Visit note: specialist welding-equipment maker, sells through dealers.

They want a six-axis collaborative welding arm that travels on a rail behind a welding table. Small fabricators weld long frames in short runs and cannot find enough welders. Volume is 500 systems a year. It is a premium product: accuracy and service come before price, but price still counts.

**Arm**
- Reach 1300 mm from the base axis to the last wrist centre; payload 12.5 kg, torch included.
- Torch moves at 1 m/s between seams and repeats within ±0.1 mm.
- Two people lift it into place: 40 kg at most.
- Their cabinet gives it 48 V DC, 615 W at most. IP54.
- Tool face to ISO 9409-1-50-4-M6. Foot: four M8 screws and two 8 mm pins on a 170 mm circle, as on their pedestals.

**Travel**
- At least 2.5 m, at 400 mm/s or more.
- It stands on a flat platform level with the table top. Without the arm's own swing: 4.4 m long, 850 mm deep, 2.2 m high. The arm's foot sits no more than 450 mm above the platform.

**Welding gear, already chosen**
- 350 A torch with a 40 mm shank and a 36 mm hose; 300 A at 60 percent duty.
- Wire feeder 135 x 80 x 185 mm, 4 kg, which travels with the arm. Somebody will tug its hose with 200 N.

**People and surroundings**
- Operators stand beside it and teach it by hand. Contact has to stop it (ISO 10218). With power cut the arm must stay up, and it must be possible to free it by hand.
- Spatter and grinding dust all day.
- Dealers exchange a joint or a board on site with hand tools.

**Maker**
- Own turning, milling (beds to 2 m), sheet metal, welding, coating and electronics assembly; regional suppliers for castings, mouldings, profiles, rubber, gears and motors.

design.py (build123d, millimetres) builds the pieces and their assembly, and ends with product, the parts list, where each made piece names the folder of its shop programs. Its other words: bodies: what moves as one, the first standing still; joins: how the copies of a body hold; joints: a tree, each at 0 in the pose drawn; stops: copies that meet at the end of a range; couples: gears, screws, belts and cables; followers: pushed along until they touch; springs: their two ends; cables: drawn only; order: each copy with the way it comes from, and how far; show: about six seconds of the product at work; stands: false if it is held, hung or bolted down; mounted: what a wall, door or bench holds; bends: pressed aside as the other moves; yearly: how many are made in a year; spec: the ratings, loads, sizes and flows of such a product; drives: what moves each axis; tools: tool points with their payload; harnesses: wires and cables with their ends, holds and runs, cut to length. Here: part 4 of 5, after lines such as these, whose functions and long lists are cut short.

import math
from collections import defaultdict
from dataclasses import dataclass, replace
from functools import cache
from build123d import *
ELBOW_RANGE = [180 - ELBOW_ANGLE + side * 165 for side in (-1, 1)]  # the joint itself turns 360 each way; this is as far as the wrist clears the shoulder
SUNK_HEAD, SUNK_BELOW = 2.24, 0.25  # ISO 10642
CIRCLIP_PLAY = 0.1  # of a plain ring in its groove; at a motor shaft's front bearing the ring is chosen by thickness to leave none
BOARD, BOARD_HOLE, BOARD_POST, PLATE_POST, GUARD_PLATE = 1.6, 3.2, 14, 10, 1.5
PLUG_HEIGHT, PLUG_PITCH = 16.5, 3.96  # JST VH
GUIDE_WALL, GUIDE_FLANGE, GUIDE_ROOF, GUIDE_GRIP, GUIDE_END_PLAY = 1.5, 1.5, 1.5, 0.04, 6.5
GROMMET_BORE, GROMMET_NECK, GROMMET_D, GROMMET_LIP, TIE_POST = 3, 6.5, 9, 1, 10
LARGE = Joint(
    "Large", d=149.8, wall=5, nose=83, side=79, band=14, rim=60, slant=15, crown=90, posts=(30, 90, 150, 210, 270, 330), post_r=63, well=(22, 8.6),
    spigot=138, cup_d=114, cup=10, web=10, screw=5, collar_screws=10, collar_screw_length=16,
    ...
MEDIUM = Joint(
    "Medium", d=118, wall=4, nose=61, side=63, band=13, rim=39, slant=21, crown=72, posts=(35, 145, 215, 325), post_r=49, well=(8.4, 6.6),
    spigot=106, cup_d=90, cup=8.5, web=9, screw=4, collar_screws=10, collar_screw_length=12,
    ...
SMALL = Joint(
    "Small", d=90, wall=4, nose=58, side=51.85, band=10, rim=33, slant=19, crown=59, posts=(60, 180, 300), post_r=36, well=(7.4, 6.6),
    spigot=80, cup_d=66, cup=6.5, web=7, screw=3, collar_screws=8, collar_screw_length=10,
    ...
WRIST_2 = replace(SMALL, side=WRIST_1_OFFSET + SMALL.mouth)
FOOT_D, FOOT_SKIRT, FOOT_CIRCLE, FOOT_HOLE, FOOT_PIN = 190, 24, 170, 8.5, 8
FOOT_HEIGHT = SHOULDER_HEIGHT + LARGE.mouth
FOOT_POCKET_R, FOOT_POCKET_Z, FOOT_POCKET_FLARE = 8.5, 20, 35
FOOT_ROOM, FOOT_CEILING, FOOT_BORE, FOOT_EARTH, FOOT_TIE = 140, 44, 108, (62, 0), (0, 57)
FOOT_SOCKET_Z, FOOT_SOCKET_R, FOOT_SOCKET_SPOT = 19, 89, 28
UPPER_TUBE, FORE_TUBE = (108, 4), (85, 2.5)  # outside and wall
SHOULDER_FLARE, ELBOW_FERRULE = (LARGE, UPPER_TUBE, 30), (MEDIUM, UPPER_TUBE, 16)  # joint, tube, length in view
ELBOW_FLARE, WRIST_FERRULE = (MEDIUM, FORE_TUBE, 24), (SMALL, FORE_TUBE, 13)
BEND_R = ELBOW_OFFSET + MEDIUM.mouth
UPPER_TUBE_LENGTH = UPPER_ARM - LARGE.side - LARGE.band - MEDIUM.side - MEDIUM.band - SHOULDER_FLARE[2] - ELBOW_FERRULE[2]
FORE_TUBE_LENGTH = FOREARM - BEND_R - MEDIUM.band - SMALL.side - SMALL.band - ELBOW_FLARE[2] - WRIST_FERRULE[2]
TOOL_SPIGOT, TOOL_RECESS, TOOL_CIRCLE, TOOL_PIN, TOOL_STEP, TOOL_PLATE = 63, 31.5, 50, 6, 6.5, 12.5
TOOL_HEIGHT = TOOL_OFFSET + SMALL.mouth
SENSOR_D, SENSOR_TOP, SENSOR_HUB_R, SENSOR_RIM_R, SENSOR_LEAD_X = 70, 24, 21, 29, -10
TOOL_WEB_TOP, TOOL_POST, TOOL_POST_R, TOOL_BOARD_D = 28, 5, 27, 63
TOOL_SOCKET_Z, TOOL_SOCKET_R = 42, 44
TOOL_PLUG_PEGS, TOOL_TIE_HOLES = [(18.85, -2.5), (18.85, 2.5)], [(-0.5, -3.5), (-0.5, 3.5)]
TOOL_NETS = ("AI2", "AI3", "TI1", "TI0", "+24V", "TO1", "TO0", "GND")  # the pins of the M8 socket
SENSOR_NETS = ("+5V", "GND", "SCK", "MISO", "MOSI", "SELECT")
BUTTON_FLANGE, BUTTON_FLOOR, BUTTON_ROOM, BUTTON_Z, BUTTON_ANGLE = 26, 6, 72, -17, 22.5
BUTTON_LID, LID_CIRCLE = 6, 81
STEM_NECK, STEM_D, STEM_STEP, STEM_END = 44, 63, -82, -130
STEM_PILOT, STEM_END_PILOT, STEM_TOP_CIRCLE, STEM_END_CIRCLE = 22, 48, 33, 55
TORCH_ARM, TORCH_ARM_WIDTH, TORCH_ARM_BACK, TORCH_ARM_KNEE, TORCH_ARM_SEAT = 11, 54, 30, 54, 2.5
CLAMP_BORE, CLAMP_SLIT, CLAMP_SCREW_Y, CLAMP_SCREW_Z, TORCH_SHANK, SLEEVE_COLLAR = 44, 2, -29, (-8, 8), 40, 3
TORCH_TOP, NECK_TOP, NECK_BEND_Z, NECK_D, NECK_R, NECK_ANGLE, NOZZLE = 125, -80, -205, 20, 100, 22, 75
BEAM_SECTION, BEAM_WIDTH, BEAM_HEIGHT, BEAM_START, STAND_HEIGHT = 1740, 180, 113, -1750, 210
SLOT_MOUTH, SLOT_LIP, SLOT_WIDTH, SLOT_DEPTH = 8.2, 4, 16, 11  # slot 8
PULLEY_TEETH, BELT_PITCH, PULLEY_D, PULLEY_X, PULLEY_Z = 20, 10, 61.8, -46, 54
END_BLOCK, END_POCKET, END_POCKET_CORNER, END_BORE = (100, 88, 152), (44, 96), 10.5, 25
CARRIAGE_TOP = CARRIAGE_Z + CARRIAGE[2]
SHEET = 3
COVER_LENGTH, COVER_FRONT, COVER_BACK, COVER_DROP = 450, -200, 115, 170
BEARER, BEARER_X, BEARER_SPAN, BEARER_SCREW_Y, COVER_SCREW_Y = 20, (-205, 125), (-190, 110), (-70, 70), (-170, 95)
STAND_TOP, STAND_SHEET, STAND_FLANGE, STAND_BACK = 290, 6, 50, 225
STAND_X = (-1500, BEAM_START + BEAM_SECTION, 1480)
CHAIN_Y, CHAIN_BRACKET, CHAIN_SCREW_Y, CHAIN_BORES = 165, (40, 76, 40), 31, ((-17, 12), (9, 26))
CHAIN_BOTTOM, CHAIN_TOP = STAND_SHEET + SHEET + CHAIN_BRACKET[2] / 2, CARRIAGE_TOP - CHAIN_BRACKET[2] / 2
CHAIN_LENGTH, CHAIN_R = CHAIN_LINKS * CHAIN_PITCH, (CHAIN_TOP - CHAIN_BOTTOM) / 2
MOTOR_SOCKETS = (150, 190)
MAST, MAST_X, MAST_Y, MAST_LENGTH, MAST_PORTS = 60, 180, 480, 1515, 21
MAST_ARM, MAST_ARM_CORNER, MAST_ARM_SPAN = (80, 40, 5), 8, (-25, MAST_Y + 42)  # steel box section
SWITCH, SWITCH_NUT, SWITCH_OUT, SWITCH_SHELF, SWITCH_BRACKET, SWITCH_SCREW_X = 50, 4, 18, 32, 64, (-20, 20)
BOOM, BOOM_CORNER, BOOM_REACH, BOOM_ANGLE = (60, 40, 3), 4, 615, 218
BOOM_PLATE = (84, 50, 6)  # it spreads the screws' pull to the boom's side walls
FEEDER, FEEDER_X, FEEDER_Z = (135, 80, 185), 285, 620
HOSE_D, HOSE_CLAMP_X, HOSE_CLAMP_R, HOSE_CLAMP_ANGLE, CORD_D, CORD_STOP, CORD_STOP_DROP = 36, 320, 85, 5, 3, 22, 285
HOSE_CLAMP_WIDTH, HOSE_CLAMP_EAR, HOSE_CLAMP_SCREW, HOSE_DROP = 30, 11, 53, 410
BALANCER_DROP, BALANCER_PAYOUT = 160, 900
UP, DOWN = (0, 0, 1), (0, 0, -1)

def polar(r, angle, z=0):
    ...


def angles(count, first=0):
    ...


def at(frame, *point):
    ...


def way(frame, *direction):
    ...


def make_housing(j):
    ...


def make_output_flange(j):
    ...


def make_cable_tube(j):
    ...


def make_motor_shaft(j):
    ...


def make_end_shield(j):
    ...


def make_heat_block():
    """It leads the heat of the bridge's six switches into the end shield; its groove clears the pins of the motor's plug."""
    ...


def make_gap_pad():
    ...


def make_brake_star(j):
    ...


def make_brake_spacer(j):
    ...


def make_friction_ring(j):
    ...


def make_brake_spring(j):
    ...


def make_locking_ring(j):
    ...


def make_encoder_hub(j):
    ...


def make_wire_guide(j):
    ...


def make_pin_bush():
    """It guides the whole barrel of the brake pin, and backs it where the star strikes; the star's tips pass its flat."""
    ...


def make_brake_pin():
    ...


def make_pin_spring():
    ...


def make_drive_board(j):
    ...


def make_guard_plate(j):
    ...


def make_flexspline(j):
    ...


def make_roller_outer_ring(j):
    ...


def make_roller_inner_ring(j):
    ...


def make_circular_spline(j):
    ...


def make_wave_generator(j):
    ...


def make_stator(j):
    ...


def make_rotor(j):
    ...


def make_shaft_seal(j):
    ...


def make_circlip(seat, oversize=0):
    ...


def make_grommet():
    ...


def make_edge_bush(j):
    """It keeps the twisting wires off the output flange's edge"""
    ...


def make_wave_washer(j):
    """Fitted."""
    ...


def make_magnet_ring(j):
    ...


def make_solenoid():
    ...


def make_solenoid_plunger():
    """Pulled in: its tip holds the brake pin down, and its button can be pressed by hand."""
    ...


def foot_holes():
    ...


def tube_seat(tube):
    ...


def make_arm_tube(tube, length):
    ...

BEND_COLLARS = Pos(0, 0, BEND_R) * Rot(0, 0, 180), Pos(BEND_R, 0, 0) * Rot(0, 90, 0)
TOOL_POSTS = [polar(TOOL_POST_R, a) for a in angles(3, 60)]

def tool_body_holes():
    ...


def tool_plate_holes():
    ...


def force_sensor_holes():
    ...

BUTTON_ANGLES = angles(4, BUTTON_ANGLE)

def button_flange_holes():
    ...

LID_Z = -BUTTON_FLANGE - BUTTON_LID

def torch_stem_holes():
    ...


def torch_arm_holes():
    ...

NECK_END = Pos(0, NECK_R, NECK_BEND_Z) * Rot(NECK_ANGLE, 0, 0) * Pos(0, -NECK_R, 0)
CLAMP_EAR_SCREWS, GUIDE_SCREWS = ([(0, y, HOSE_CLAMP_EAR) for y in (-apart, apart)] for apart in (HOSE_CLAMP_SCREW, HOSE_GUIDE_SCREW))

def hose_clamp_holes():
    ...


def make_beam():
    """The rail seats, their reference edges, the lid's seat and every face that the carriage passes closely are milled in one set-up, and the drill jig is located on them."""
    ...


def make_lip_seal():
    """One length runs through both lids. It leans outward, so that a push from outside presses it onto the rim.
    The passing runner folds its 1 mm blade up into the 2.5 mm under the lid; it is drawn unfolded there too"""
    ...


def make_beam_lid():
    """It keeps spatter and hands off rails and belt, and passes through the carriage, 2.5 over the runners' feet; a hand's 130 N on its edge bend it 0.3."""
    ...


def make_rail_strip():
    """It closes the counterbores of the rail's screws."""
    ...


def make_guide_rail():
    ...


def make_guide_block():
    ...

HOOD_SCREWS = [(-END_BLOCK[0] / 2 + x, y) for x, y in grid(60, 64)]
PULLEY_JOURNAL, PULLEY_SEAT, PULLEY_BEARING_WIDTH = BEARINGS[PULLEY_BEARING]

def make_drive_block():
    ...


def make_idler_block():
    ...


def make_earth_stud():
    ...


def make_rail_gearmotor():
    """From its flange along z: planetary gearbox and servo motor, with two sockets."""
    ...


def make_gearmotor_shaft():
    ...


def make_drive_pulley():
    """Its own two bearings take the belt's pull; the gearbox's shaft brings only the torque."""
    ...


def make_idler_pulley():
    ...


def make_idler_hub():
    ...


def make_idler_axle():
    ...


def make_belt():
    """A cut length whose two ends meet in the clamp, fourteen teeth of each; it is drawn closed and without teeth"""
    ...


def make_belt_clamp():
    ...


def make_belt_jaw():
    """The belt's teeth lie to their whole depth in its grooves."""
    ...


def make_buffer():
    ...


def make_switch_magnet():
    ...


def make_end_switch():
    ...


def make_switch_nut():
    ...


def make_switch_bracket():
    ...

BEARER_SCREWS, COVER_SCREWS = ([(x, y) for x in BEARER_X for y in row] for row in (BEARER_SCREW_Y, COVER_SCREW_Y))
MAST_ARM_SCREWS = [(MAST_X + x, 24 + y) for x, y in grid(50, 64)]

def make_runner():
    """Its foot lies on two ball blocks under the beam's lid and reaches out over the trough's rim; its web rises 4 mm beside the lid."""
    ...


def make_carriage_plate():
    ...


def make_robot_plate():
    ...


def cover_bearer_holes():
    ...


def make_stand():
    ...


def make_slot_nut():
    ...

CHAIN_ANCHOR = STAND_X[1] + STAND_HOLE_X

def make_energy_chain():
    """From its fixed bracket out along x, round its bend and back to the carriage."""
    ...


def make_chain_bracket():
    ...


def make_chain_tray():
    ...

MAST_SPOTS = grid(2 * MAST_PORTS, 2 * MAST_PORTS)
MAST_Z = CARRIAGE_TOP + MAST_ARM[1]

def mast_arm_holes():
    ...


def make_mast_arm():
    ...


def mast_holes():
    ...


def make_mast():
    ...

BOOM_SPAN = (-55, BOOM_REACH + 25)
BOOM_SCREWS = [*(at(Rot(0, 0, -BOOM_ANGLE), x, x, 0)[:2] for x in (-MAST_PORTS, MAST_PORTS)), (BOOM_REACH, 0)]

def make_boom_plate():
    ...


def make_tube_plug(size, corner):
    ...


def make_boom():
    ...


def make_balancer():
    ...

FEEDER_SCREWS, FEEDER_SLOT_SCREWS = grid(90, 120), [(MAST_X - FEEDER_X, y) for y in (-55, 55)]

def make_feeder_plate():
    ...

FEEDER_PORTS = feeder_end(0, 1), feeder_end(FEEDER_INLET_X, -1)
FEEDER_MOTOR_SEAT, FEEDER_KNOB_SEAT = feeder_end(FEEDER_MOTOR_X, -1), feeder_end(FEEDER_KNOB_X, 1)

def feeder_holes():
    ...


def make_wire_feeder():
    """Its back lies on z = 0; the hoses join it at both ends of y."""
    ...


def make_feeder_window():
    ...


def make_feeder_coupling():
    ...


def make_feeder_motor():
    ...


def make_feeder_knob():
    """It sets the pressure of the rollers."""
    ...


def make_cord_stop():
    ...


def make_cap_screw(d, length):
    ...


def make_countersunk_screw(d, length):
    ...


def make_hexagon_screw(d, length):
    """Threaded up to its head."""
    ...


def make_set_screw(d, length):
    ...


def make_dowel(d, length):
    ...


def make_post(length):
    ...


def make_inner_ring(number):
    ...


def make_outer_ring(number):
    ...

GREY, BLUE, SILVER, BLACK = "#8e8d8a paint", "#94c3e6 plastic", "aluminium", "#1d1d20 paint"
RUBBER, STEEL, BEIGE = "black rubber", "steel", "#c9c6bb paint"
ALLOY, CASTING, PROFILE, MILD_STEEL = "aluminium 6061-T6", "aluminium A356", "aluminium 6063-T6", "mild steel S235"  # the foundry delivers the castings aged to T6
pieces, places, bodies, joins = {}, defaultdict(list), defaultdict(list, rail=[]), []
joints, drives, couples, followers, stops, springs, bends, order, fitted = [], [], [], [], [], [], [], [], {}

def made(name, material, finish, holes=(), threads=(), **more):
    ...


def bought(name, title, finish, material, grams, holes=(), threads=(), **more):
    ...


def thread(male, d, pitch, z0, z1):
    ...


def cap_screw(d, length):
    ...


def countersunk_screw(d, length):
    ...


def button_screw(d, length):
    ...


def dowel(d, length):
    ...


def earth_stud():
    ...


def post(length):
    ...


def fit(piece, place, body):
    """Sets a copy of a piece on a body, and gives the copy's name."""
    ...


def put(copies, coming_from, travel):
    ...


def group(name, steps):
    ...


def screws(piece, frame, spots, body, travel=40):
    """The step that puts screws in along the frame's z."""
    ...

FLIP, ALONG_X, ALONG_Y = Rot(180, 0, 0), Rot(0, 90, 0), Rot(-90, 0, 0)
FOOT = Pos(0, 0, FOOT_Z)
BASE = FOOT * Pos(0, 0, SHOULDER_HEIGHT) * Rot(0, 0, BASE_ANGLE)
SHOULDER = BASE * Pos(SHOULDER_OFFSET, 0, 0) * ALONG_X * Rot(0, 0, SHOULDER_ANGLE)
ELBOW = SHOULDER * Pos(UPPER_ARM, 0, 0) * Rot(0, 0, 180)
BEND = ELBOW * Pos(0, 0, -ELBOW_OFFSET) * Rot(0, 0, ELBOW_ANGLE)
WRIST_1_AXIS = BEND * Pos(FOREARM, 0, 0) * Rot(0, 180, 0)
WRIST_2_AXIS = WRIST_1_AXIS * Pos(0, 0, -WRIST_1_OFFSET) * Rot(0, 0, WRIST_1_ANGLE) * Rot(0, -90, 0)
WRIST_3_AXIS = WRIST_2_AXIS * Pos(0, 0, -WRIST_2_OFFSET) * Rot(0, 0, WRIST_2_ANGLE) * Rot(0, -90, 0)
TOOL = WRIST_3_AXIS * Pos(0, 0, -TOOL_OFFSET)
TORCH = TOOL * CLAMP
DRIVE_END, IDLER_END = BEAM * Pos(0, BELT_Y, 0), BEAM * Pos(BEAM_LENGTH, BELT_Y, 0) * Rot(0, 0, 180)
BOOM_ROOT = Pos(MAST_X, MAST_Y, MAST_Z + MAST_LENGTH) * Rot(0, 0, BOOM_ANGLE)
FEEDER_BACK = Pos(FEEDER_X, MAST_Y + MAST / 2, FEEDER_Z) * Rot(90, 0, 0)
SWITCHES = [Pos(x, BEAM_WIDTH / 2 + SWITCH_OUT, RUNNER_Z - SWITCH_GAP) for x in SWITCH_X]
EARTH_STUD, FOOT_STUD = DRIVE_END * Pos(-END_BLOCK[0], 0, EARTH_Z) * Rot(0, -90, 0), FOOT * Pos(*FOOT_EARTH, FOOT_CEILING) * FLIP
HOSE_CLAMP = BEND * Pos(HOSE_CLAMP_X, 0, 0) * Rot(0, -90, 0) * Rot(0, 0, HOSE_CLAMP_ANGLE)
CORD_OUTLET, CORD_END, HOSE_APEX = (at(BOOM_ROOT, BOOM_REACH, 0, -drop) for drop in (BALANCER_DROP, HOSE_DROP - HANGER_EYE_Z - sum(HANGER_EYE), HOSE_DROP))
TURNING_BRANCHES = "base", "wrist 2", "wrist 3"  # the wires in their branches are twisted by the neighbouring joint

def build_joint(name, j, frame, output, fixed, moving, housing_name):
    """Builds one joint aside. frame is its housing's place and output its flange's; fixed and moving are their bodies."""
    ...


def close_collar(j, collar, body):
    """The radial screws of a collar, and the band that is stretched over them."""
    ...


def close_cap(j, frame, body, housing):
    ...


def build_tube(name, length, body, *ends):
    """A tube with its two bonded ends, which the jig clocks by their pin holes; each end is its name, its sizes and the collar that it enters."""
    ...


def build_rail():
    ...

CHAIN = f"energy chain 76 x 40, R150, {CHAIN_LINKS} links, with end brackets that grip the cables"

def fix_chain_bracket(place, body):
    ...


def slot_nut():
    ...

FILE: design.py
def build_mast():
    root = Pos(MAST_X, 0, CARRIAGE_TOP) * Rot(0, 0, 90)
    arm = fit(made("Mast arm", "structural steel S355", BEIGE, mast_arm_holes()), root, "carriage")
    foot, top = Pos(MAST_X, MAST_Y, MAST_Z), BOOM_ROOT * Pos(0, 0, BOOM[2])
    order.extend([put(arm, UP, 30), screws(cap_screw(8, 20), Pos(0, 0, CARRIAGE_TOP + MAST_ARM[2]), MAST_ARM_SCREWS, "carriage", 70), put(fit(made("Mast", PROFILE, SILVER, mast_holes()), foot, "carriage"), UP, 30),
                  screws(cap_screw(8, 25), foot * Pos(0, 0, -MAST_ARM[2]) * FLIP, MAST_SPOTS, "carriage", 70),
                  put([fit(slot_nut(), FEEDER_BACK * Pos(x, y, SLOT_LIP) * Rot(0, 0, 90), "carriage") for x, y in FEEDER_SLOT_SCREWS], UP, MAST_LENGTH),
                  put(fit(made("Boom", PROFILE, SILVER), BOOM_ROOT, "carriage"), UP, 30), put(fit(made("Boom plate", MILD_STEEL, "zinc steel"), top, "carriage"), way(top, -1, 0, 0), 110),
                  screws(cap_screw(8, 25), top * Pos(0, 0, BOOM_PLATE[2]), BOOM_SCREWS[:2], "carriage", 70),
                  put(fit(bought("Balancer", "spring balancer 2 to 4 kg", BLACK, "aluminium", 700, threads=[thread(False, 8, 1.25, 0, -24)]), BOOM_ROOT * Pos(BOOM_REACH, 0, 0), "carriage"), DOWN, 30),
                  screws(cap_screw(8, 25), top, BOOM_SCREWS[2:], "carriage", 70),
                  put(fit(bought("Cord stop", "rubber stop ball that clamps on the balancer's cord", RUBBER, "rubber", 8), BOOM_ROOT * Pos(BOOM_REACH, 0, -CORD_STOP_DROP), "hanger"), DOWN, 30)])
    joints.append({"name": "balancer", "type": "cord", "on": "carriage", "moves": "hanger", "at": CORD_OUTLET, "axis": DOWN, "range": [BALANCER_DROP + CORD_STOP - CORD_STOP_DROP, BALANCER_PAYOUT], "holds_by": "load"})
    for name, place, (width, height, _), span, grams in (("Boom", BOOM_ROOT, BOOM, BOOM_SPAN, 14), ("Mast arm", root, MAST_ARM, MAST_ARM_SPAN, 18)):
        for x, a in zip(span, angles(2)):
            end = place * Pos(x, 0, 0) * Rot(0, 0, a)
            plug = fit(bought(f"{name} plug", f"ribbed tube plug {width} x {height}", "black plastic", "HDPE", grams), end, "carriage")
            order.append(put(plug, way(end, -1, 0, 0), 20))
            joins.append([plug, f"{name}-1", "press"])
    fix_chain_bracket(Pos(MAST_X, CHAIN_Y, CARRIAGE_TOP) * Rot(0, 180, 0), "carriage")
    chain = bought("Energy chain", CHAIN, "black plastic", "PA6", 1700)
    order.append({"put": [fit(chain, Pos(CHAIN_ANCHOR + CHAIN_BRACKET[0] / 2, CHAIN_Y, CHAIN_BOTTOM), "rail")], "path": [(30, 0, 0), (0, 0, 30), (0, 100, 0)]})
    unit, behind = "four-roller welding wire feed unit with hose couplings", FEEDER_BACK * Pos(0, 0, -STAND_SHEET)
    feeder = [fit(bought("Wire feeder", unit, "#e2382c plastic", "PA6", 2300, feeder_holes()), FEEDER_BACK, "carriage"),
              fit(bought("Feeder window", unit, "#d9d6c8 plastic", "PC", 30), FEEDER_BACK * Pos(0, 0, FEEDER[1] - 4), "carriage"),
              *[fit(bought("Feeder coupling", unit, "black plastic", "PA6", 350, threads=[thread(True, 32, 1.5, 0, -15)]), FEEDER_BACK * port, "carriage") for port in FEEDER_PORTS],
              fit(bought("Feeder knob", unit, "black plastic", "PA6", 25, threads=[thread(True, 10, 1.5, 0, -15)]), FEEDER_BACK * FEEDER_KNOB_SEAT, "carriage"),
              fit(bought("Feeder motor", unit, BLACK, "steel", 900, threads=[thread(True, 20, 1.5, 0, -15)]), FEEDER_BACK * FEEDER_MOTOR_SEAT, "carriage")]
    order.extend([put(fit(made("Feeder plate", MILD_STEEL, BLACK), behind, "carriage"), (0, 1, 0), 30), screws(cap_screw(8, 16), behind * FLIP, FEEDER_SLOT_SCREWS, "carriage"),
                  put(feeder[:2], (0, -1, 0), 100), screws(cap_screw(6, 16), behind * FLIP, FEEDER_SCREWS, "carriage"), put(feeder[2::2], UP, 20), put(feeder[3::2], DOWN, 20)])
    joins.append([feeder[1], feeder[0], "glue"])


def build_covers():
    top = Pos(0, 0, CARRIAGE_TOP + BEARER)
    bearers = [fit(made("Cover bearer", ALLOY, SILVER, cover_bearer_holes()), Pos(x, 0, CARRIAGE_TOP), "carriage") for x in BEARER_X]
    cover = fit(made("Carriage cover", MILD_STEEL, BEIGE), top, "carriage")
    panel = fit(made("Front panel", "acrylic", "black plastic"), top * Pos(0, COVER_FRONT, SHEET - COVER_DROP) * Rot(90, 0, 0), "carriage")
    joins.append([panel, cover, "glue"])  # elastic, since the panel grows more than the steel
    order.extend([put(bearers, UP, 30), screws(countersunk_screw(6, 30), top * Pos(0, 0, -SUNK_BELOW), BEARER_SCREWS, "carriage"), put(cover, (0, -1, 0), 320),
                  screws(button_screw(5, 12), top * Pos(0, 0, SHEET), COVER_SCREWS, "carriage"), put(panel, (0, -1, 0), 20)])
    for name, end in (("Drive hood", DRIVE_END), ("Idler hood", IDLER_END)):
        top = end * Pos(0, 0, END_BLOCK[2])
        order.extend([put(fit(made(name, MILD_STEEL, BEIGE), top, "rail"), UP, 200), screws(button_screw(5, 12), top * Pos(0, 0, SHEET), HOOD_SCREWS, "rail")])


# Name, size, place, housing, the link before the axis and the link after it
ARM_AXES = [("base", LARGE, BASE, "Large housing", "carriage", "shoulder link"), ("shoulder", LARGE, SHOULDER, "Large housing", "shoulder link", "upper arm"),
        ("elbow", MEDIUM, ELBOW, "Medium housing", "upper arm", "forearm"), ("wrist 1", SMALL, WRIST_1_AXIS, "Small housing", "forearm", "wrist 1 link"),
        ("wrist 2", WRIST_2, WRIST_2_AXIS, "Long wrist housing", "wrist 1 link", "wrist 2 link"), ("wrist 3", SMALL, WRIST_3_AXIS, "Small housing", "wrist 2 link", "tool")]
OUTPUT_COLLARS = [FOOT * Pos(0, 0, FOOT_HEIGHT), BASE * LARGE.collar, BEND * BEND_COLLARS[0], WRIST_2_AXIS * WRIST_2.collar, WRIST_3_AXIS * SMALL.collar, TOOL * Pos(0, 0, TOOL_HEIGHT)]


def build_tool_end():
    rear, front = way(TOOL, *UP), way(TOOL, *DOWN)
    board_z = TOOL_WEB_TOP + TOOL_POST
    return group("tool end", [
        put(fit(made("Tool plate", "aluminium 7075-T6", SILVER, tool_plate_holes()), TOOL, "tool"), UP, 50),
        put(fit(bought("Force sensor", "six-axis force and torque sensor that measures to 300 N and 30 Nm and bears 2000 N and 100 Nm, with lead", STEEL, "aluminium", 150, force_sensor_holes()), TOOL, "tool"), rear, 20),
        screws(cap_screw(4, 12), TOOL, [polar(SENSOR_HUB_R, a, SENSOR_TOP - 5.5) for a in angles(4, 15)], "tool"),
        put(fit(made("Tool body", ALLOY, SILVER, tool_body_holes()), TOOL, "tool"), rear, 30), screws(cap_screw(4, 10), TOOL, [polar(SENSOR_RIM_R, a, TOOL_WEB_TOP) for a in angles(6, 30)], "tool", 50),
        screws(post(TOOL_POST), TOOL * Pos(0, 0, TOOL_WEB_TOP), TOOL_POSTS, "tool"), put(fit(made("Tool board", "FR4", "green"), TOOL * Pos(0, 0, board_z), "tool"), rear, 40),
        screws(button_screw(3, 5), TOOL * Pos(0, 0, board_z + BOARD), TOOL_POSTS, "tool"),
        screws(bought("Tool socket", "panel socket M8, 8 pins, with leads", "nickel", "brass", 6, threads=[thread(True, 8, 0.5, 0, -9)]), TOOL * Pos(0, TOOL_SOCKET_R, TOOL_SOCKET_Z) * ALONG_Y, [(0, 0)], "tool", 20)])


def build_arm():
    modules = []
    for (name, j, frame, housing, before, after), collar in zip(ARM_AXES, OUTPUT_COLLARS):
        fixed, moving = (after, before) if j is LARGE else (before, after)
        joints.append({"name": name, "type": "hinge", "on": before, "moves": after, "at": at(frame, 0, 0, j.race), "axis": way(frame, *UP), "range": ELBOW_RANGE if name == "elbow" else [-360, 360]})
        modules.append(build_joint(name, j, frame, collar * Pos(0, 0, -j.mouth), fixed, moving, housing))
    shoulder_collar, elbow_collar, bend_collar, wrist_collar = SHOULDER * LARGE.collar, ELBOW * MEDIUM.collar, BEND * BEND_COLLARS[1], WRIST_1_AXIS * SMALL.collar
    upper = build_tube("Upper tube", UPPER_TUBE_LENGTH, "upper arm", ("Shoulder flare", SHOULDER_FLARE, shoulder_collar), ("Elbow ferrule", ELBOW_FERRULE, elbow_collar))
    fore = build_tube("Forearm tube", FORE_TUBE_LENGTH, "forearm", ("Elbow flare", ELBOW_FLARE, bend_collar), ("Wrist ferrule", WRIST_FERRULE, wrist_collar))
    bend, tool_end = fit(made("Elbow bend", CASTING, GREY), BEND, "forearm"), build_tool_end()
    socket = bought("Foot socket", "panel socket M23, 6 pins, 28 A, with leads", "nickel", "brass", 60, threads=[thread(True, 20, 1.5, 0, -14)])
    tie_post = fit(post(TIE_POST), FOOT * Pos(*FOOT_TIE, FOOT_CEILING) * FLIP, "carriage")
    fitted["foot"] = {"tie post": tie_post}
    foot = group("foot", [put(fit(made("Foot", ALLOY, SILVER, foot_holes()), FOOT, "carriage"), UP, 30), screws(earth_stud(), FOOT_STUD, [(0, 0)], "carriage"), put(tie_post, DOWN, 40),
                          screws(socket, FOOT * Pos(0, FOOT_SOCKET_R, FOOT_SOCKET_Z) * ALONG_Y, [(0, 0)], "carriage", 25)])
    order.extend([put(foot, UP, 30), screws(cap_screw(8, 35), FOOT, [polar(FOOT_CIRCLE / 2, a, FOOT_POCKET_Z) for a in angles(4, 45)], "carriage", 120)])
    # What is added, the collar's size, place and body, whether the collar is there already, and whether it turns
    for added, j, collar, body, waiting, turning in (
            (modules[0], LARGE, OUTPUT_COLLARS[0], "carriage", True, True), (modules[1], LARGE, OUTPUT_COLLARS[1], "shoulder link", True, True),
            (upper, LARGE, shoulder_collar, "upper arm", True, False), (modules[2], MEDIUM, elbow_collar, "upper arm", False, False),
            (bend, MEDIUM, OUTPUT_COLLARS[2], "forearm", False, True), (fore, MEDIUM, bend_collar, "forearm", True, False),
            (modules[3], SMALL, wrist_collar, "forearm", False, False), (modules[4], SMALL, OUTPUT_COLLARS[3], "wrist 1 link", False, True),
            (modules[5], SMALL, OUTPUT_COLLARS[4], "wrist 2 link", False, True), (tool_end, SMALL, OUTPUT_COLLARS[5], "tool", False, True)):
        coming_from = way(collar, *(UP if waiting else DOWN))
        if turning:
            order.append(put(fit(made(f"{j.size} slide ring", "PTFE", "white plastic"), collar * Pos(0, 0, j.neck), body), coming_from, 30))
        order.append(put(added, coming_from, 30))
        close_collar(j, collar, body)
    for name, j, frame, _, before, after in ARM_AXES:
        close_cap(j, frame, after if j is LARGE else before, fitted[name]["housing"])


def build_torch():
    front, rear = way(TOOL, *DOWN), way(TOOL, *UP)
    flange_copy = fit(made("Button flange", ALLOY, BLACK, button_flange_holes()), TOOL, "tool")
    button = bought("Button", "push button M12, 24 V 0.2 A", "stainless steel", "stainless steel", 7, threads=[thread(True, 12, 0.75, 0, -11)])
    bush = fit(bought("Cable bush", "rubber cable bush 5 x 8", RUBBER, "rubber", 1), TOOL * Pos(0, SMALL.r, BUTTON_Z) * ALONG_Y, "tool")
    steps = [put(flange_copy, UP, 50), put(bush, way(TOOL, 0, 1, 0), 20)] + [screws(button, TOOL * Pos(0, 0, BUTTON_Z) * Rot(0, 0, a) * ALONG_X, [(0, 0, SMALL.r - 1.5)], "tool", 20) for a in BUTTON_ANGLES]
    pin = fit(dowel(TOOL_PIN, 12), TOOL * Pos(0, TOOL_CIRCLE / 2, -6), "tool")
    order.extend([put(pin, front, 20), put(group("button flange", steps), front, 20), screws(cap_screw(6, 16), TOOL * FLIP, [polar(TOOL_CIRCLE / 2, a, BUTTON_FLOOR) for a in angles(4, 45)], "tool")])
    stem = group("stem", [put(fit(made("Torch stem", ALLOY, SILVER, torch_stem_holes()), TOOL, "tool"), UP, 50), put(fit(made("Button lid", ALLOY, BLACK), TOOL, "tool"), rear, 20),
                          screws(countersunk_screw(4, 16), TOOL, [polar(STEM_TOP_CIRCLE / 2, a, 1.5 - BUTTON_FLANGE) for a in angles(6)], "tool")])
    arm, sleeve = fit(made("Torch arm", ALLOY, SILVER, torch_arm_holes()), TOOL, "tool"), fit(made("Insulating sleeve", "acetal (POM)", "white plastic"), TORCH, "tool")
    unit = "robot welding torch, 350 A, 22 degree neck"
    body = fit(bought("Torch body", unit, "black plastic", "PA6-GF30", 520), TORCH, "tool")
    neck = [fit(bought(name, unit, finish, material, grams), place, "tool") for name, finish, material, grams, place in (
        ("Torch collar", "black plastic", "PA6-GF30", 70, TORCH), ("Neck nut", "brass", "brass", 120, TORCH), ("Torch neck", "brass", "brass", 300, TORCH), ("Gas nozzle", "#5a4230 paint", "copper", 70, TORCH * NECK_END))]
    joins.extend([[pin, "Tool plate-1", "press"], [bush, flange_copy, "press"], [sleeve, arm, "clamp"], [body, sleeve, "clamp"]])
    order.extend([put(stem, front, 20), screws(cap_screw(4, 12), TOOL * Pos(0, 0, LID_Z) * FLIP, [polar(LID_CIRCLE / 2, -a) for a in angles(4, 60)], "tool", 20),
                  put(arm, front, 20), screws(cap_screw(4, 20), TOOL * Pos(0, 0, STEM_END - TORCH_ARM) * FLIP, [polar(STEM_END_CIRCLE / 2, a) for a in angles(4, 45)], "tool"),
                  put(sleeve, way(TORCH, *UP), 50), put(body, way(TORCH, *UP), 110), screws(cap_screw(5, 25), TORCH * ALONG_X, [(z, CLAMP_SCREW_Y, TORCH_ARM_WIDTH / 2 - 12) for z in CLAMP_SCREW_Z], "tool", 45),
                  put(neck, way(TORCH, *DOWN), 50)])
    unit, saddle = "three-part clamp for an 85 mm arm with a split sliding guide for a 36 mm hose", HOSE_CLAMP * Pos(HOSE_CLAMP_R, 0, 0)
    clamp = fit(bought("Hose clamp", unit, "black plastic", "PA6", 70, hose_clamp_holes()), HOSE_CLAMP, "forearm")
    strap = fit(bought("Hose clamp strap", unit, "black plastic", "PA6", 30), HOSE_CLAMP, "forearm")
    cap = fit(bought("Hose clamp cap", unit, "black plastic", "PA6", 22), saddle, "forearm")
    hanger = fit(bought("Hose hanger", "leather sling with a brass snap ring, for a 36 mm torch hose", "#9a8f6c plastic", "leather", 25), Pos(HOSE_APEX), "hanger")
    joins.extend([half_ring, "Forearm tube-1", "clamp"] for half_ring in (clamp, strap))
    order.extend([put(clamp, way(HOSE_CLAMP, 1, 0, 0), 50), put(strap, way(HOSE_CLAMP, -1, 0, 0), 50), screws(cap_screw(5, 20), HOSE_CLAMP * Rot(0, -90, 0), CLAMP_EAR_SCREWS, "forearm")])
    # The torch's hose is laid into the open saddle, and the cap closes over it
    order.extend([put(cap, way(saddle, 1, 0, 0), 40), screws(cap_screw(5, 20), saddle * ALONG_X, GUIDE_SCREWS, "forearm"), put(hanger, DOWN, 30)])


build_rail()
build_mast()
build_arm()
build_torch()
build_covers()


# Wiring
# The control box, with its stop button, its fuses, its braking resistor and the contactors that cut both supplies and the arc, and the welding source stand apart.
# 48 V, 7.3 A lasting and 13 A for seconds behind a slow 8 A fuse, and the RS-485 pair A, B: control box, energy chain, foot socket, then from board to board through the hollow shafts.
# Each pole is two thin wires, AWG22 up to the elbow and AWG24 beyond it. The bus is twisted, but between the two grips of a joint its six wires lie loose and straight, and each twists by itself.
# A full turn gives them 1550 degrees a metre in a large joint and 2400 in a wrist, or 2340 and 3370 if only the stretch on the axis takes it; they bear 2990 and 3440.
# Each drive board feeds its motor from a three-phase bridge (J3) with 16, 13 or 3.5 A, and carries both encoder chips.
# Its controller reads the rotor's encoder; a second processor reads the output's and the currents, reports on the bus by itself, and can cut the gate drivers and the brake's coil.
# Each bus plug has a TVS array on A and B, and each phase's shunt is read by its amplifier through two tracks of its own.
# The board pulls its brake solenoid in with 48 V for 50 ms (1.6 N), and holds it with pulses that average 12 V. Without power the brake pins spring in.
# 24 V, 0.6 A: made on the tool board, behind its own 1 A fuse, for the tool socket (J3) and the four teach buttons; a second converter makes 5 V for the force sensor (J2).
# The rail's servo amplifier is in the control box: 230 V and 3 A for the motor, 24 V for its brake and the two end switches, 5 V for its encoder.
# Earth: the rail by its stud, its motor by the motor cable, foot and carriage by pin 3 of the foot socket and the stud in the foot. The torch is insulated from them.
# Welding: 300 A at 60 percent duty, gas, wire and the feeder's 42 V and tacho signal pass the energy chain side by side, and go on from the feeder in the torch's own hose.

harnesses = []
BUS_NETS, FOOT_PINS = ("+48V", "GND", "A", "+48V", "GND", "B"), {"+48V": 1, "GND": 2, "PE": 3, "A": 4, "B": 5}
BUS_COLOURS = {"+48V": "red", "GND": "black", "A": "white", "B": "blue"}
FREE_LENGTHS = {
    "base motor": [86], "shoulder motor": [86], "elbow motor": [87], "wrist 1 motor": [68], "wrist 2 motor": [68], "wrist 3 motor": [68],
    "foot bus": [36, 245, 70, 100], "shoulder bus": [85, 235, 70], "upper arm bus": [210, 410, 180], "forearm bus": [60, 300, 390, 140],
    "wrist 1 bus": [50, 177, 55], "wrist 2 bus": [50, 160, 55], "tool bus": [50, 151, 10],
    "force sensor": [40], "tool socket": [27], "teach buttons": [72, 31, 31, 24, 40, 45],
    "robot cable": [805, CHAIN_LENGTH, 470], "welding supply": [910, CHAIN_LENGTH, 440], "rail motor": [360], "rail encoder": [340], "rail earth": [730], "end switch 1": [135, 490], "end switch 2": [135, 490],
}


def harness(name, after, ends, runs, **more):
    """Each run is its ends, holds and points in turn, and its settings; its free lengths are set in here."""
    lengths, laid = iter(FREE_LENGTHS[name]), []
    for stations, settings in runs:
        laid.append({"via": [item for station in stations[:-1] for item in ([station, next(lengths)] if isinstance(station, str) else [station])] + stations[-1:], **settings})
    harnesses.append({"name": name, "after": after, "ends": ends, "runs": laid, **more})


def points(frame, *spots):
    return [at(frame, *spot) for spot in spots]


def end_on(copy, by, frame, spot, out, **more):
    return {"on": copy, "by": by, "at": at(frame, *spot), "out": way(frame, *out), **more}


def open_end(spot, out):
    return {"by": "open", "at": spot, "out": out}


def through_shaft(name, j, frame):
    """From the board's plug through the grommet and down the cable tube: the stations, and the hold among them."""
    r, a = j.plugs[2]
    hold, z = f"{name} grommet", j.grommet_z + GUIDE_ROOF / 2
    return ([at(frame, *polar(r / 2, a, z + 10)), hold, *points(frame, (0, 0, j.seat), (0, 0, j.mouth + j.cup - 2))],
            {hold: {"by": fitted[name]["grommet"], "at": at(frame, 0, 0, z), "along": way(frame, *UP)}})


def tied(name, frame, spot):
    """Tied to a post while that is still in reach."""
    tie_post = fitted[name]["tie post"]
    return [f"{name} tie"], {f"{name} tie": {"tie": tie_post, "after": tie_post, "at": at(frame, *spot), "along": way(frame, *UP)}}


def through_branch(name, j, frame):
    """From the board's plug through the notches of board and end shield, and out through the branch."""
    (r, a), x, y = j.plugs[1], j.disc_r - 4, 1.8 - j.wire_way / 2
    stations, holds = tied(name, frame, (x, y, j.shield_top + TIE_POST / 2)) if name in TURNING_BRANCHES else led(frame, (x, y + 1, j.shield_top))
    return [*points(frame, polar(r, a / 2, j.board_top + PLUG_HEIGHT + 7), (x, y, j.board_top + 8)), *stations, *points(frame, (x + 5, y, min(8, j.sleeve_end - 5)), (j.side, 0, 0))], holds


def through_tube_end(name, j, tube, length):
    """Each tube has its wires bedded in silicone at both ends before it is fitted."""
    end, spot = places[name][0], (0, tube_seat(tube) - 4.8, j.band + length + 10)
    return [name.lower()], {name.lower(): {"by": "glue", "on": f"{name}-1", "after": f"{name}-1", "at": at(end, *spot), "along": way(end, *UP)}}


def led(frame, *spots):
    return points(frame, *spots), {}


def toward_board(stretch):
    return stretch[0][::-1], stretch[1]


def wire_arm():
    plug = lambda axis, ref: {"board": fitted[axis]["board"], "ref": ref, "fitted_in_place": True, "keyed": "the motor has a JST VH plug and the bus Nano-Fit; the two bus headers are in parallel"}
    shaft, branch = ({name: route(name, j, frame) for name, j, frame, *_ in ARM_AXES} for route in (through_shaft, through_branch))
    for name, j, frame, *_ in ARM_AXES:
        (r, a), leads = j.plugs[0], [lead for lead in zip("UVW", ("brown", "black", "grey")) for _ in range(j.leads)]
        harness(f"{name} motor", f"@{name} board",
                {"motor": end_on(fitted[name]["stator"], "lead", frame, (j.lead_r, 0, j.stator_end), UP, row=way(frame, 0, 1, 0), pitch=2.5), "drive": plug(name, "J3")},
                [(["motor", *points(frame, (j.lead_r + 3, 1, j.star_z), (j.lead_r + 3, 2, j.board_top + 8), polar((r + j.lead_r) / 2 - 6 * (j.leads - 1), a / 2, j.board_top + PLUG_HEIGHT + 7)), "drive"], {"dressed": True})],
                wires=[[phase, f"motor.{pin}", f"drive.{pin}", f"AWG{j.gauge} PTFE {colour}", j.amps / j.leads] for pin, (phase, colour) in enumerate(leads, 1)])
    socket = end_on("Foot socket-1", "lead", FOOT, (0, FOOT_SOCKET_R - 14, FOOT_SOCKET_Z), (0, -1, 0), row=(1, 0, 0), pitch=3)
    tool_tie = ["tool tie"], {"tool tie": {"tie": "Tool board-1", "at": at(TOOL, TOOL_TIE_HOLES[0][0], 0, TOOL_WEB_TOP + TOOL_POST + BOARD + 1.9), "along": way(TOOL, 1, 0, 0)}}
    bend = led(BEND, (0.3 * BEND_R, 0, 0.3 * BEND_R))
    for name, after, first, stretches, last, amps in (
            ("foot bus", "@base joint", socket, [tied("foot", FOOT, (FOOT_TIE[0], FOOT_TIE[1] - 4.8, FOOT_CEILING - TIE_POST / 2)), led(FOOT, (0, 25, 66)), toward_board(shaft["base"])], plug("base", "J1"), 7.3),
            ("shoulder bus", "@shoulder joint", plug("base", "J2"), [branch["base"], toward_board(shaft["shoulder"])], plug("shoulder", "J1"), 5.8),
            ("upper arm bus", "@elbow joint", plug("shoulder", "J2"),
             [branch["shoulder"], through_tube_end("Shoulder flare", *SHOULDER_FLARE), through_tube_end("Elbow ferrule", *ELBOW_FERRULE), toward_board(branch["elbow"])], plug("elbow", "J2"), 3.7),
            ("forearm bus", "@wrist 1 joint", plug("elbow", "J1"),
             [shaft["elbow"], bend, through_tube_end("Elbow flare", *ELBOW_FLARE), through_tube_end("Wrist ferrule", *WRIST_FERRULE), toward_board(branch["wrist 1"])], plug("wrist 1", "J2"), 2.2),
            ("wrist 1 bus", "@wrist 2 joint", plug("wrist 1", "J1"), [shaft["wrist 1"], toward_board(branch["wrist 2"])], plug("wrist 2", "J2"), 1.6),
            ("wrist 2 bus", "@wrist 3 joint", plug("wrist 2", "J1"), [shaft["wrist 2"], toward_board(branch["wrist 3"])], plug("wrist 3", "J2"), 1),
            ("tool bus", "@wrist 3 joint", plug("wrist 3", "J1"), [shaft["wrist 3"], led(TOOL, (-6, -5, 51), (-12, -5, 43)), tool_tie], {"board": "Tool board-1", "ref": "J1"}, 0.4)):
        ends, runs, run, wires = {"in": first, "out": last}, [], ["in"], []
        for station in [*(station for stations, _ in stretches for station in stations), "out"]:
            run.append(station)
            if isinstance(station, str):
                turning = "grommet" in run[0] + station and run[0] not in ends and station not in ends
                runs.append((run, {} if turning else {"cover": "twisted"}))
                run = [station]
        for pin, net in enumerate(BUS_NETS, 1):
            gauge, share = (24, 0.05) if net in "AB" else (22 if amps > 3 else 24, amps / 2)
            wires.append(["+48V>INPUT" if (name, net) == ("tool bus", "+48V") else net, f"in.{FOOT_PINS[net] if first is socket else pin}", f"out.{pin}", f"AWG{gauge} PTFE flex {BUS_COLOURS[net]}", share])
        if first is socket:
            ends["earth"] = end_on("Earth stud-2", "ring M6", FOOT_STUD, (0, 0, 4), (-1, 0, 0), row=DOWN, after="Foot socket-1")
            runs.append((["in", at(FOOT, 20, 35, 30), "earth"], {}))
            wires.append(["PE", f"in.{FOOT_PINS['PE']}", "earth.1", "2.5 mm2 flex green-yellow"])
        harness(name, after, ends, runs, holds={hold: grip for _, holds in stretches for hold, grip in holds.items()}, wires=wires)


def wire_tool():
    colours, loop = ("white", "brown", "green", "yellow", "grey", "pink", "blue", "red"), TOOL_HEIGHT + 0.5
    for name, after, start, ref, route, nets, wire in (
            ("force sensor", "Tool board-1", end_on("Force sensor-1", "lead", TOOL, (SENSOR_LEAD_X, 0, SENSOR_TOP), UP, row=way(TOOL, 0, 1, 0), pitch=1), "J2", [(SENSOR_LEAD_X, 0, 42), (SENSOR_LEAD_X - 5, 0, loop)], SENSOR_NETS, "AWG30"),
            ("tool socket", "Tool socket-1", end_on("Tool socket-1", "lead", TOOL, (0, TOOL_SOCKET_R - 9, TOOL_SOCKET_Z), (0, -1, 0), row=way(TOOL, 1, 0, 0), pitch=0.8), "J3", [(0, 22, loop)], TOOL_NETS, "AWG28")):
        harness(name, after, {"unit": start, "board": {"board": "Tool board-1", "ref": ref, "fitted_in_place": True}}, [(["unit", *points(TOOL, *route), "board"], {})],
                wires=[[net, f"unit.{pin}", f"board.{pin}", f"{wire} PTFE {colour}", 0.1] for pin, (net, colour) in enumerate(zip(nets, colours), 1)])
    buttons = {f"button {k}": end_on(f"Button-{k}", "solder", TOOL, polar(SMALL.r - 12.5, a, BUTTON_Z), polar(-1, a), row=way(TOOL, *UP), pitch=4) for k, a in enumerate(BUTTON_ANGLES, 1)}
    inward = way(TOOL, 0, -1, 0)
    harness("teach buttons", "@button flange", {"plug": end_on("Tool socket-1", "M8 8", TOOL, (0, TOOL_SOCKET_R + 10, TOOL_SOCKET_Z), (0, 1, 0), exit=way(TOOL, *DOWN)), **buttons},
            [(["plug", "bush"], {"cover": "sleeve"}), (["bush", "fork"], {}), *((["fork", name], {}) for name in buttons)],
            holds={"bush": {"by": "Cable bush-1", "at": at(TOOL, 0, SMALL.r - 3, BUTTON_Z), "along": inward}, "fork": {"at": at(TOOL, 0, 12, BUTTON_Z), "along": inward}},
            wires=[[TOOL_NETS[k], f"plug.{k + 1}", f"{name}.2", f"AWG28 PTFE {colours[k]}", 0.01] for k, name in enumerate(buttons)]
            + [["+24V", source, f"{name}.1", "AWG28 PTFE grey", 0.04] for source, name in zip(["plug.5", *(f"{name}.1" for name in buttons)], buttons)])


def cable(kind, d, *cores, first=1):
    listed = {"cores": [[net, str(pin), str(pin), colour, amps] for pin, (net, colour, amps) in enumerate(cores, first)]} if cores else {}
    return [{"kind": kind, "d": d, "from": "unit", "to": "box", **listed}]

def wire_rail():
    rear, front = (0, 1, 0), (0, -1, 0)
    package = (cable("1x70 flex welding cable", 16.2, ("WELD", "black", 232))  # 300 A at 60 percent duty
               + cable("4x1 chain cable", 7, ("FEED+", "brown", 4), ("FEED-", "blue", 4), ("TACHO+", "white", 0.02), ("TACHO-", "black", 0.02), first=2)
               + cable("PU hose 6x4", 6) + cable("PTFE hose 6x4", 6))  # for the gas and for the wire
    for name, (y, d), unit, route, lines, cover in (
            ("robot cable", CHAIN_BORES[0], end_on("Foot socket-1", "M23 6", FOOT, (0, FOOT_SOCKET_R + 22, FOOT_SOCKET_Z), rear), [(-30, 300, 395), (-130, 330, 365), (-190, 240, 340), (-100, CHAIN_Y - 10, CHAIN_TOP)],
             cable("5x2.5 screened robot cable", CHAIN_BORES[0][1], *zip(FOOT_PINS, ("red", "black", "green-yellow", "white 0.5 mm2", "blue 0.5 mm2"), (7.3, 7.3, 0, 0.05, 0.05))), {}),
            ("welding supply", CHAIN_BORES[1], end_on("Feeder coupling-2", "mould", FEEDER_BACK * FEEDER_PORTS[1], (0, 0, 150), UP),
             [(210, 480, 220), (50, 470, 190), (-60, 350, 240), (-10, 210, 300)], package, {"cover": "sleeve"})):
        x, y = CHAIN_ANCHOR - 104 + y, CHAIN_Y + y
        harness(name, "Hose clamp-1", {"unit": unit, "box": open_end((x - 45, 500, d / 2 + 1), front)},
                [(["unit", *route, "moving"], cover), (["moving", "fixed"], {"chain": True}), (["fixed", (x, y + 45, CHAIN_BOTTOM), "box"], cover)],
                holds={"moving": {"by": "Chain bracket-2", "at": (MAST_X, y, CHAIN_TOP), "along": (1, 0, 0)}, "fixed": {"by": "Chain bracket-1", "at": (CHAIN_ANCHOR, y, CHAIN_BOTTOM), "along": (1, 0, 0)}},
                cables=lines)
    motor = DRIVE_END * Pos(PULLEY_X, END_BLOCK[1] / 2, PULLEY_Z)
    for name, plug, x, y, lead in (
            ("rail motor", "M23 6", -15, MOTOR_SOCKETS[0],
             cable("6x0.75 screened cable 600 V", 10, ("U", "brown", 3), ("V", "black", 3), ("PE", "green-yellow", 0), ("W", "grey", 3), ("BRAKE", "red", 0.5), ("0V", "blue", 0.5))),
            ("rail encoder", "M12 4", 15, MOTOR_SOCKETS[1], cable("4x0.25 screened cable", 6, ("+5V", "brown", 0.2), ("DATA+", "white", 0.02), ("0V", "blue", 0.2), ("DATA-", "black", 0.02)))):
        harness(name, "Belt jaw-1", {"unit": end_on("Rail gearmotor-1", plug, motor, (0, y, -54), DOWN), "box": open_end(at(motor, x, 400, 6 - STAND_HEIGHT - PULLEY_Z), front)},
                [(["unit", at(motor, x, y + 30, -225), "box"], {})], cables=lead)
    x, y, _ = at(EARTH_STUD, 0, 0, 4)
    harness("rail earth", "Belt jaw-1", {"stud": end_on("Earth stud-1", "ring M6", EARTH_STUD, (0, 0, 4), (-1, 0, 0), row=way(EARTH_STUD, *UP)), "box": open_end((x - 10, 440, 3), front)},
            [(["stud", (x - 10, y, STAND_HEIGHT), (x - 10, y, 40), (x - 10, y + 40, 3), "box"], {"dressed": True})], wires=[["PE", "stud.1", "box.1", "6 mm2 flex green-yellow"]])
    for k, (place, stand, side) in enumerate(zip(SWITCHES, (1, len(STAND_X)), (1, -1)), 1):
        x, y = STAND_X[stand - 1] + side * (STAND_TOP / 2 + 2.3), BEAM_WIDTH / 2 - 12
        harness(f"end switch {k}", "Belt jaw-1", {"unit": end_on(f"End switch-{k}", "lead", place, (0, 0, -SWITCH), DOWN), "box": open_end((x + side * 80, 440, 2.5), front)},
                [(["unit", "leg"], {}), (["leg", (x + side * 10, y, 50), (x + side * 80, y, 2.5), "box"], {"dressed": True})],
                holds={"leg": {"by": "tape", "on": f"Stand-{stand}", "at": (x, y, 100), "along": DOWN}},  # a self-adhesive clip
                cables=cable("3x0.25 cable", 4.5, ("+24V", "brown", 0.1), ("0V", "blue", 0.1), ("END", "black", 0.1)))


wire_arm()
wire_tool()
wire_rail()

# The torch comes with its hose for current, gas and wire, which hangs on the balancer's cord. A loop of 550 mm lies between the torch and the guide on the forearm, and a turn of
# wrist 3 needs 570 at most: the hose slides through the guide, with 800 mm to spare behind it. While it is fitted, the controller keeps each axis within half a turn either way,
# so that the hose doesn't wind round the arm. It is only drawn
cables = [{"d": HOSE_D, "finish": RUBBER, "through": [
    ["tool", at(TORCH, 0, 0, TORCH_TOP), way(TORCH, *UP)], ["forearm", (300, -330, 1180), (-1, 0.5, 0.2)],
    *(["forearm", at(HOSE_CLAMP, HOSE_CLAMP_R, 0, z), way(HOSE_CLAMP, *UP)] for z in (-HOSE_CLAMP_WIDTH / 2, HOSE_CLAMP_WIDTH / 2)), ["forearm", (-120, -90, 1255), (-0.4, 0.2, 1)],
    ["hanger", HOSE_APEX, (0, 1, 0)], ["carriage", (0, 345, 1225), (1, 0.45, -0.8)], ["carriage", (205, 440, 1075), (0.9, 0.4, -1)],
    ["carriage", at(FEEDER_BACK * FEEDER_PORTS[0], 0, 0, 150), DOWN]]},
    {"d": CORD_D, "finish": STEEL, "through": [["carriage", CORD_OUTLET, DOWN], ["hanger", CORD_END, DOWN]]}]


def copies(name, piece):
    return [place * piece for place in places[name]]


if __name__ == "__main__":
    assembly = Compound(children=[
        *copies("Beam", make_beam()),  # Beam
        *copies("Dowel 8x16", make_dowel(8, 16)),  # Dowel 8x16
        *copies("Slot nut", make_slot_nut()),  # Slot nut
        *copies("Stand", make_stand()),  # Stand
        *copies("Cap screw M8x16", make_cap_screw(8, 16)),  # Cap screw M8x16
        *copies("End switch", make_end_switch()),  # End switch
        *copies("Switch nut", make_switch_nut()),  # Switch nut
        *copies("Switch bracket", make_switch_bracket()),  # Switch bracket
        *copies("Cap screw M8x12", make_cap_screw(8, 12)),  # Cap screw M8x12
        *copies("Chain tray", make_chain_tray()),  # Chain tray
        *copies("Countersunk screw M4x8", make_countersunk_screw(4, 8)),  # Countersunk screw M4x8
        *copies("Chain bracket", make_chain_bracket()),  # Chain bracket
        *copies("Cap screw M5x40", make_cap_screw(5, 40)),  # Cap screw M5x40
        *copies("Guide rail", make_guide_rail()),  # Guide rail
        *copies("Rail strip", make_rail_strip()),  # Rail strip
        *copies("Cap screw M5x20", make_cap_screw(5, 20)),  # Cap screw M5x20
        *copies("Guide block", make_guide_block()),  # Guide block
        *copies("Rail gearmotor", make_rail_gearmotor()),  # Rail gearmotor
        *copies("Gearmotor shaft", make_gearmotor_shaft()),  # Gearmotor shaft
        *copies("Drive pulley", make_drive_pulley()),  # Drive pulley
        *copies("Idler hub", make_idler_hub()),  # Idler hub
        *copies("Idler pulley", make_idler_pulley()),  # Idler pulley
        *copies("Outer ring 6008", make_outer_ring(6008)),  # Outer ring 6008
        *copies("Inner ring 6008", make_inner_ring(6008)),  # Inner ring 6008
        *copies("Drive block", make_drive_block()),  # Drive block
        *copies("Pulley circlip", make_circlip(PULLEY_SEAT)),  # Pulley circlip
        *copies("Cap screw M6x20", make_cap_screw(6, 20)),  # Cap screw M6x20
        *copies("Earth stud", make_earth_stud()),  # Earth stud
        *copies("Buffer", make_buffer()),  # Buffer
        *copies("Cap screw M6x60", make_cap_screw(6, 60)),  # Cap screw M6x60
        *copies("Idler block", make_idler_block()),  # Idler block
        *copies("Idler axle", make_idler_axle()),  # Idler axle
        *copies("Hexagon screw M8x70", make_hexagon_screw(8, 70)),  # Hexagon screw M8x70
        *copies("Belt jaw", make_belt_jaw()),  # Belt jaw
        *copies("Belt", make_belt()),  # Belt
        *copies("Belt clamp", make_belt_clamp()),  # Belt clamp
        *copies("Countersunk screw M4x20", make_countersunk_screw(4, 20)),  # Countersunk screw M4x20
        *copies("Runner", make_runner()),  # Runner
        *copies("Cap screw M5x12", make_cap_screw(5, 12)),  # Cap screw M5x12
        *copies("Cap screw M6x12", make_cap_screw(6, 12)),  # Cap screw M6x12
        *copies("Beam lid", make_beam_lid()),  # Beam lid
        *copies("Lip seal", make_lip_seal()),  # Lip seal
        *copies("Countersunk screw M5x20", make_countersunk_screw(5, 20)),  # Countersunk screw M5x20
        *copies("Switch magnet", make_switch_magnet()),  # Switch magnet
        *copies("Countersunk screw M4x16", make_countersunk_screw(4, 16)),  # Countersunk screw M4x16
        *copies("Cap screw M6x25", make_cap_screw(6, 25)),  # Cap screw M6x25
        *copies("Carriage plate", make_carriage_plate()),  # Carriage plate
        *copies("Robot plate", make_robot_plate()),  # Robot plate
        *copies("Cap screw M5x25", make_cap_screw(5, 25)),  # Cap screw M5x25
        *copies("Cap screw M10x45", make_cap_screw(10, 45)),  # Cap screw M10x45
        *copies("Mast arm", make_mast_arm()),  # Mast arm
        *copies("Cap screw M8x20", make_cap_screw(8, 20)),  # Cap screw M8x20
        *copies("Mast", make_mast()),  # Mast
        *copies("Cap screw M8x25", make_cap_screw(8, 25)),  # Cap screw M8x25
        *copies("Boom", make_boom()),  # Boom
        *copies("Boom plate", make_boom_plate()),  # Boom plate
        *copies("Balancer", make_balancer()),  # Balancer
        *copies("Cord stop", make_cord_stop()),  # Cord stop
        *copies("Boom plug", make_tube_plug(BOOM, BOOM_CORNER)),  # Boom plug
        *copies("Mast arm plug", make_tube_plug(MAST_ARM, MAST_ARM_CORNER)),  # Mast arm plug
        *copies("Energy chain", make_energy_chain()),  # Energy chain
        *copies("Wire feeder", make_wire_feeder()),  # Wire feeder
        *copies("Feeder window", make_feeder_window()),  # Feeder window
        *copies("Feeder coupling", make_feeder_coupling()),  # Feeder coupling
        *copies("Feeder knob", make_feeder_knob()),  # Feeder knob
        *copies("Feeder motor", make_feeder_motor()),  # Feeder motor
        *copies("Feeder plate", make_feeder_plate()),  # Feeder plate
        *copies("Cap screw M6x16", make_cap_screw(6, 16)),  # Cap screw M6x16
        *copies("Large housing", make_housing(LARGE)),  # Large housing
        *copies("Outer ring 6005", make_outer_ring(6005)),  # Outer ring 6005
        *copies("Inner ring 6005", make_inner_ring(6005)),  # Inner ring 6005
        *copies("Outer ring 6805", make_outer_ring(6805)),  # Outer ring 6805
        *copies("Inner ring 6805", make_inner_ring(6805)),  # Inner ring 6805
        *copies("Large circlip", make_circlip(LARGE.front_d, CIRCLIP_PLAY)),  # Large circlip
        *copies("Large stator", make_stator(LARGE)),  # Large stator
        *copies("Large rotor", make_rotor(LARGE)),  # Large rotor
        *copies("Large motor shaft", make_motor_shaft(LARGE)),  # Large motor shaft
        *copies("Large wave washer", make_wave_washer(LARGE)),  # Large wave washer
        *copies("Large end shield", make_end_shield(LARGE)),  # Large end shield
        *copies("Pin bush", make_pin_bush()),  # Pin bush
        *copies("Cap screw M4x12", make_cap_screw(4, 12)),  # Cap screw M4x12
        *copies("Post 10", make_post(10)),  # Post 10
        *copies("Heat block", make_heat_block()),  # Heat block
        *copies("Gap pad", make_gap_pad()),  # Gap pad
        *copies("Cap screw M3x8", make_cap_screw(3, 8)),  # Cap screw M3x8
        *copies("Large flexspline", make_flexspline(LARGE)),  # Large flexspline
        *copies("Large wave generator", make_wave_generator(LARGE)),  # Large wave generator
        *copies("Large roller outer ring", make_roller_outer_ring(LARGE)),  # Large roller outer ring
        *copies("Large roller inner ring", make_roller_inner_ring(LARGE)),  # Large roller inner ring
        *copies("Large circular spline", make_circular_spline(LARGE)),  # Large circular spline
        *copies("Large output flange", make_output_flange(LARGE)),  # Large output flange
        *copies("Large shaft seal", make_shaft_seal(LARGE)),  # Large shaft seal
        *copies("Large cable tube", make_cable_tube(LARGE)),  # Large cable tube
        *copies("Large edge bush", make_edge_bush(LARGE)),  # Large edge bush
        *copies("Dowel 3x8", make_dowel(3, 8)),  # Dowel 3x8
        *copies("Cap screw M5x30", make_cap_screw(5, 30)),  # Cap screw M5x30
        *copies("Pin spring", make_pin_spring()),  # Pin spring
        *copies("Brake pin", make_brake_pin()),  # Brake pin
        *copies("Large brake spacer", make_brake_spacer(LARGE)),  # Large brake spacer
        *copies("Large friction ring", make_friction_ring(LARGE)),  # Large friction ring
        *copies("Large brake star", make_brake_star(LARGE)),  # Large brake star
        *copies("Large brake spring", make_brake_spring(LARGE)),  # Large brake spring
        *copies("Large locking ring", make_locking_ring(LARGE)),  # Large locking ring
        *copies("Large magnet ring", make_magnet_ring(LARGE)),  # Large magnet ring
        *copies("Large drive board", make_drive_board(LARGE)),  # Large drive board
        *copies("Solenoid", make_solenoid()),  # Solenoid
        *copies("Solenoid plunger", make_solenoid_plunger()),  # Solenoid plunger
        *copies("Large encoder hub", make_encoder_hub(LARGE)),  # Large encoder hub
        *copies("Large guard plate", make_guard_plate(LARGE)),  # Large guard plate
        *copies("Large wire guide", make_wire_guide(LARGE)),  # Large wire guide
        *copies("Outer ring 6702", make_outer_ring(6702)),  # Outer ring 6702
        *copies("Inner ring 6702", make_inner_ring(6702)),  # Inner ring 6702
        *copies("Grommet", make_grommet()),  # Grommet
        *copies("Post 14", make_post(14)),  # Post 14
        *copies("Set screw M3x4", make_set_screw(3, 4)),  # Set screw M3x4
        *copies("Post 22", make_post(22)),  # Post 22
        *copies("Post 12", make_post(12)),  # Post 12
        *copies("Post 15", make_post(15)),  # Post 15
        *copies("Medium housing", make_housing(MEDIUM)),  # Medium housing
        *copies("Medium circlip", make_circlip(MEDIUM.front_d, CIRCLIP_PLAY)),  # Medium circlip
        *copies("Medium stator", make_stator(MEDIUM)),  # Medium stator
        *copies("Medium rotor", make_rotor(MEDIUM)),  # Medium rotor
        *copies("Medium motor shaft", make_motor_shaft(MEDIUM)),  # Medium motor shaft
        *copies("Medium end shield", make_end_shield(MEDIUM)),  # Medium end shield
        *copies("Medium flexspline", make_flexspline(MEDIUM)),  # Medium flexspline
        *copies("Medium wave generator", make_wave_generator(MEDIUM)),  # Medium wave generator
        *copies("Medium roller outer ring", make_roller_outer_ring(MEDIUM)),  # Medium roller outer ring
        *copies("Medium roller inner ring", make_roller_inner_ring(MEDIUM)),  # Medium roller inner ring
        *copies("Medium circular spline", make_circular_spline(MEDIUM)),  # Medium circular spline
        *copies("Medium output flange", make_output_flange(MEDIUM)),  # Medium output flange
        *copies("Medium cable tube", make_cable_tube(MEDIUM)),  # Medium cable tube
        *copies("Cap screw M4x35", make_cap_screw(4, 35)),  # Cap screw M4x35
        *copies("Cap screw M4x25", make_cap_screw(4, 25)),  # Cap screw M4x25
        *copies("Medium brake spring", make_brake_spring(MEDIUM)),  # Medium brake spring
        *copies("Medium drive board", make_drive_board(MEDIUM)),  # Medium drive board
        *copies("Medium guard plate", make_guard_plate(MEDIUM)),  # Medium guard plate
        *copies("Post 8", make_post(8)),  # Post 8
        *copies("Small housing", make_housing(SMALL)),  # Small housing
        *copies("Outer ring 6803", make_outer_ring(6803)),  # Outer ring 6803
        *copies("Inner ring 6803", make_inner_ring(6803)),  # Inner ring 6803
        *copies("Small circlip", make_circlip(SMALL.front_d, CIRCLIP_PLAY)),  # Small circlip
        *copies("Small stator", make_stator(SMALL)),  # Small stator
        *copies("Small rotor", make_rotor(SMALL)),  # Small rotor
        *copies("Small motor shaft", make_motor_shaft(SMALL)),  # Small motor shaft
        *copies("Small wave washer", make_wave_washer(SMALL)),  # Small wave washer
        *copies("Small end shield", make_end_shield(SMALL)),  # Small end shield
        *copies("Cap screw M3x12", make_cap_screw(3, 12)),  # Cap screw M3x12
        *copies("Small flexspline", make_flexspline(SMALL)),  # Small flexspline
        *copies("Small wave generator", make_wave_generator(SMALL)),  # Small wave generator
        *copies("Small roller outer ring", make_roller_outer_ring(SMALL)),  # Small roller outer ring
        *copies("Small roller inner ring", make_roller_inner_ring(SMALL)),  # Small roller inner ring
        *copies("Small circular spline", make_circular_spline(SMALL)),  # Small circular spline
        *copies("Small output flange", make_output_flange(SMALL)),  # Small output flange
        *copies("Small shaft seal", make_shaft_seal(SMALL)),  # Small shaft seal
        *copies("Small cable tube", make_cable_tube(SMALL)),  # Small cable tube
        *copies("Small edge bush", make_edge_bush(SMALL)),  # Small edge bush
        *copies("Cap screw M3x30", make_cap_screw(3, 30)),  # Cap screw M3x30
        *copies("Cap screw M3x20", make_cap_screw(3, 20)),  # Cap screw M3x20
        *copies("Small brake spacer", make_brake_spacer(SMALL)),  # Small brake spacer
        *copies("Small friction ring", make_friction_ring(SMALL)),  # Small friction ring
        *copies("Small brake star", make_brake_star(SMALL)),  # Small brake star
        *copies("Small brake spring", make_brake_spring(SMALL)),  # Small brake spring
        *copies("Small locking ring", make_locking_ring(SMALL)),  # Small locking ring
        *copies("Small magnet ring", make_magnet_ring(SMALL)),  # Small magnet ring
        *copies("Small drive board", make_drive_board(SMALL)),  # Small drive board
        *copies("Small encoder hub", make_encoder_hub(SMALL)),  # Small encoder hub
        *copies("Small guard plate", make_guard_plate(SMALL)),  # Small guard plate
        *copies("Small wire guide", make_wire_guide(SMALL)),  # Small wire guide
        *copies("Outer ring 6700", make_outer_ring(6700)),  # Outer ring 6700
        *copies("Inner ring 6700", make_inner_ring(6700)),  # Inner ring 6700
        *copies("Long wrist housing", make_housing(WRIST_2)),  # Long wrist housing
        *copies("Upper tube", make_arm_tube(UPPER_TUBE, UPPER_TUBE_LENGTH)),  # Upper tube
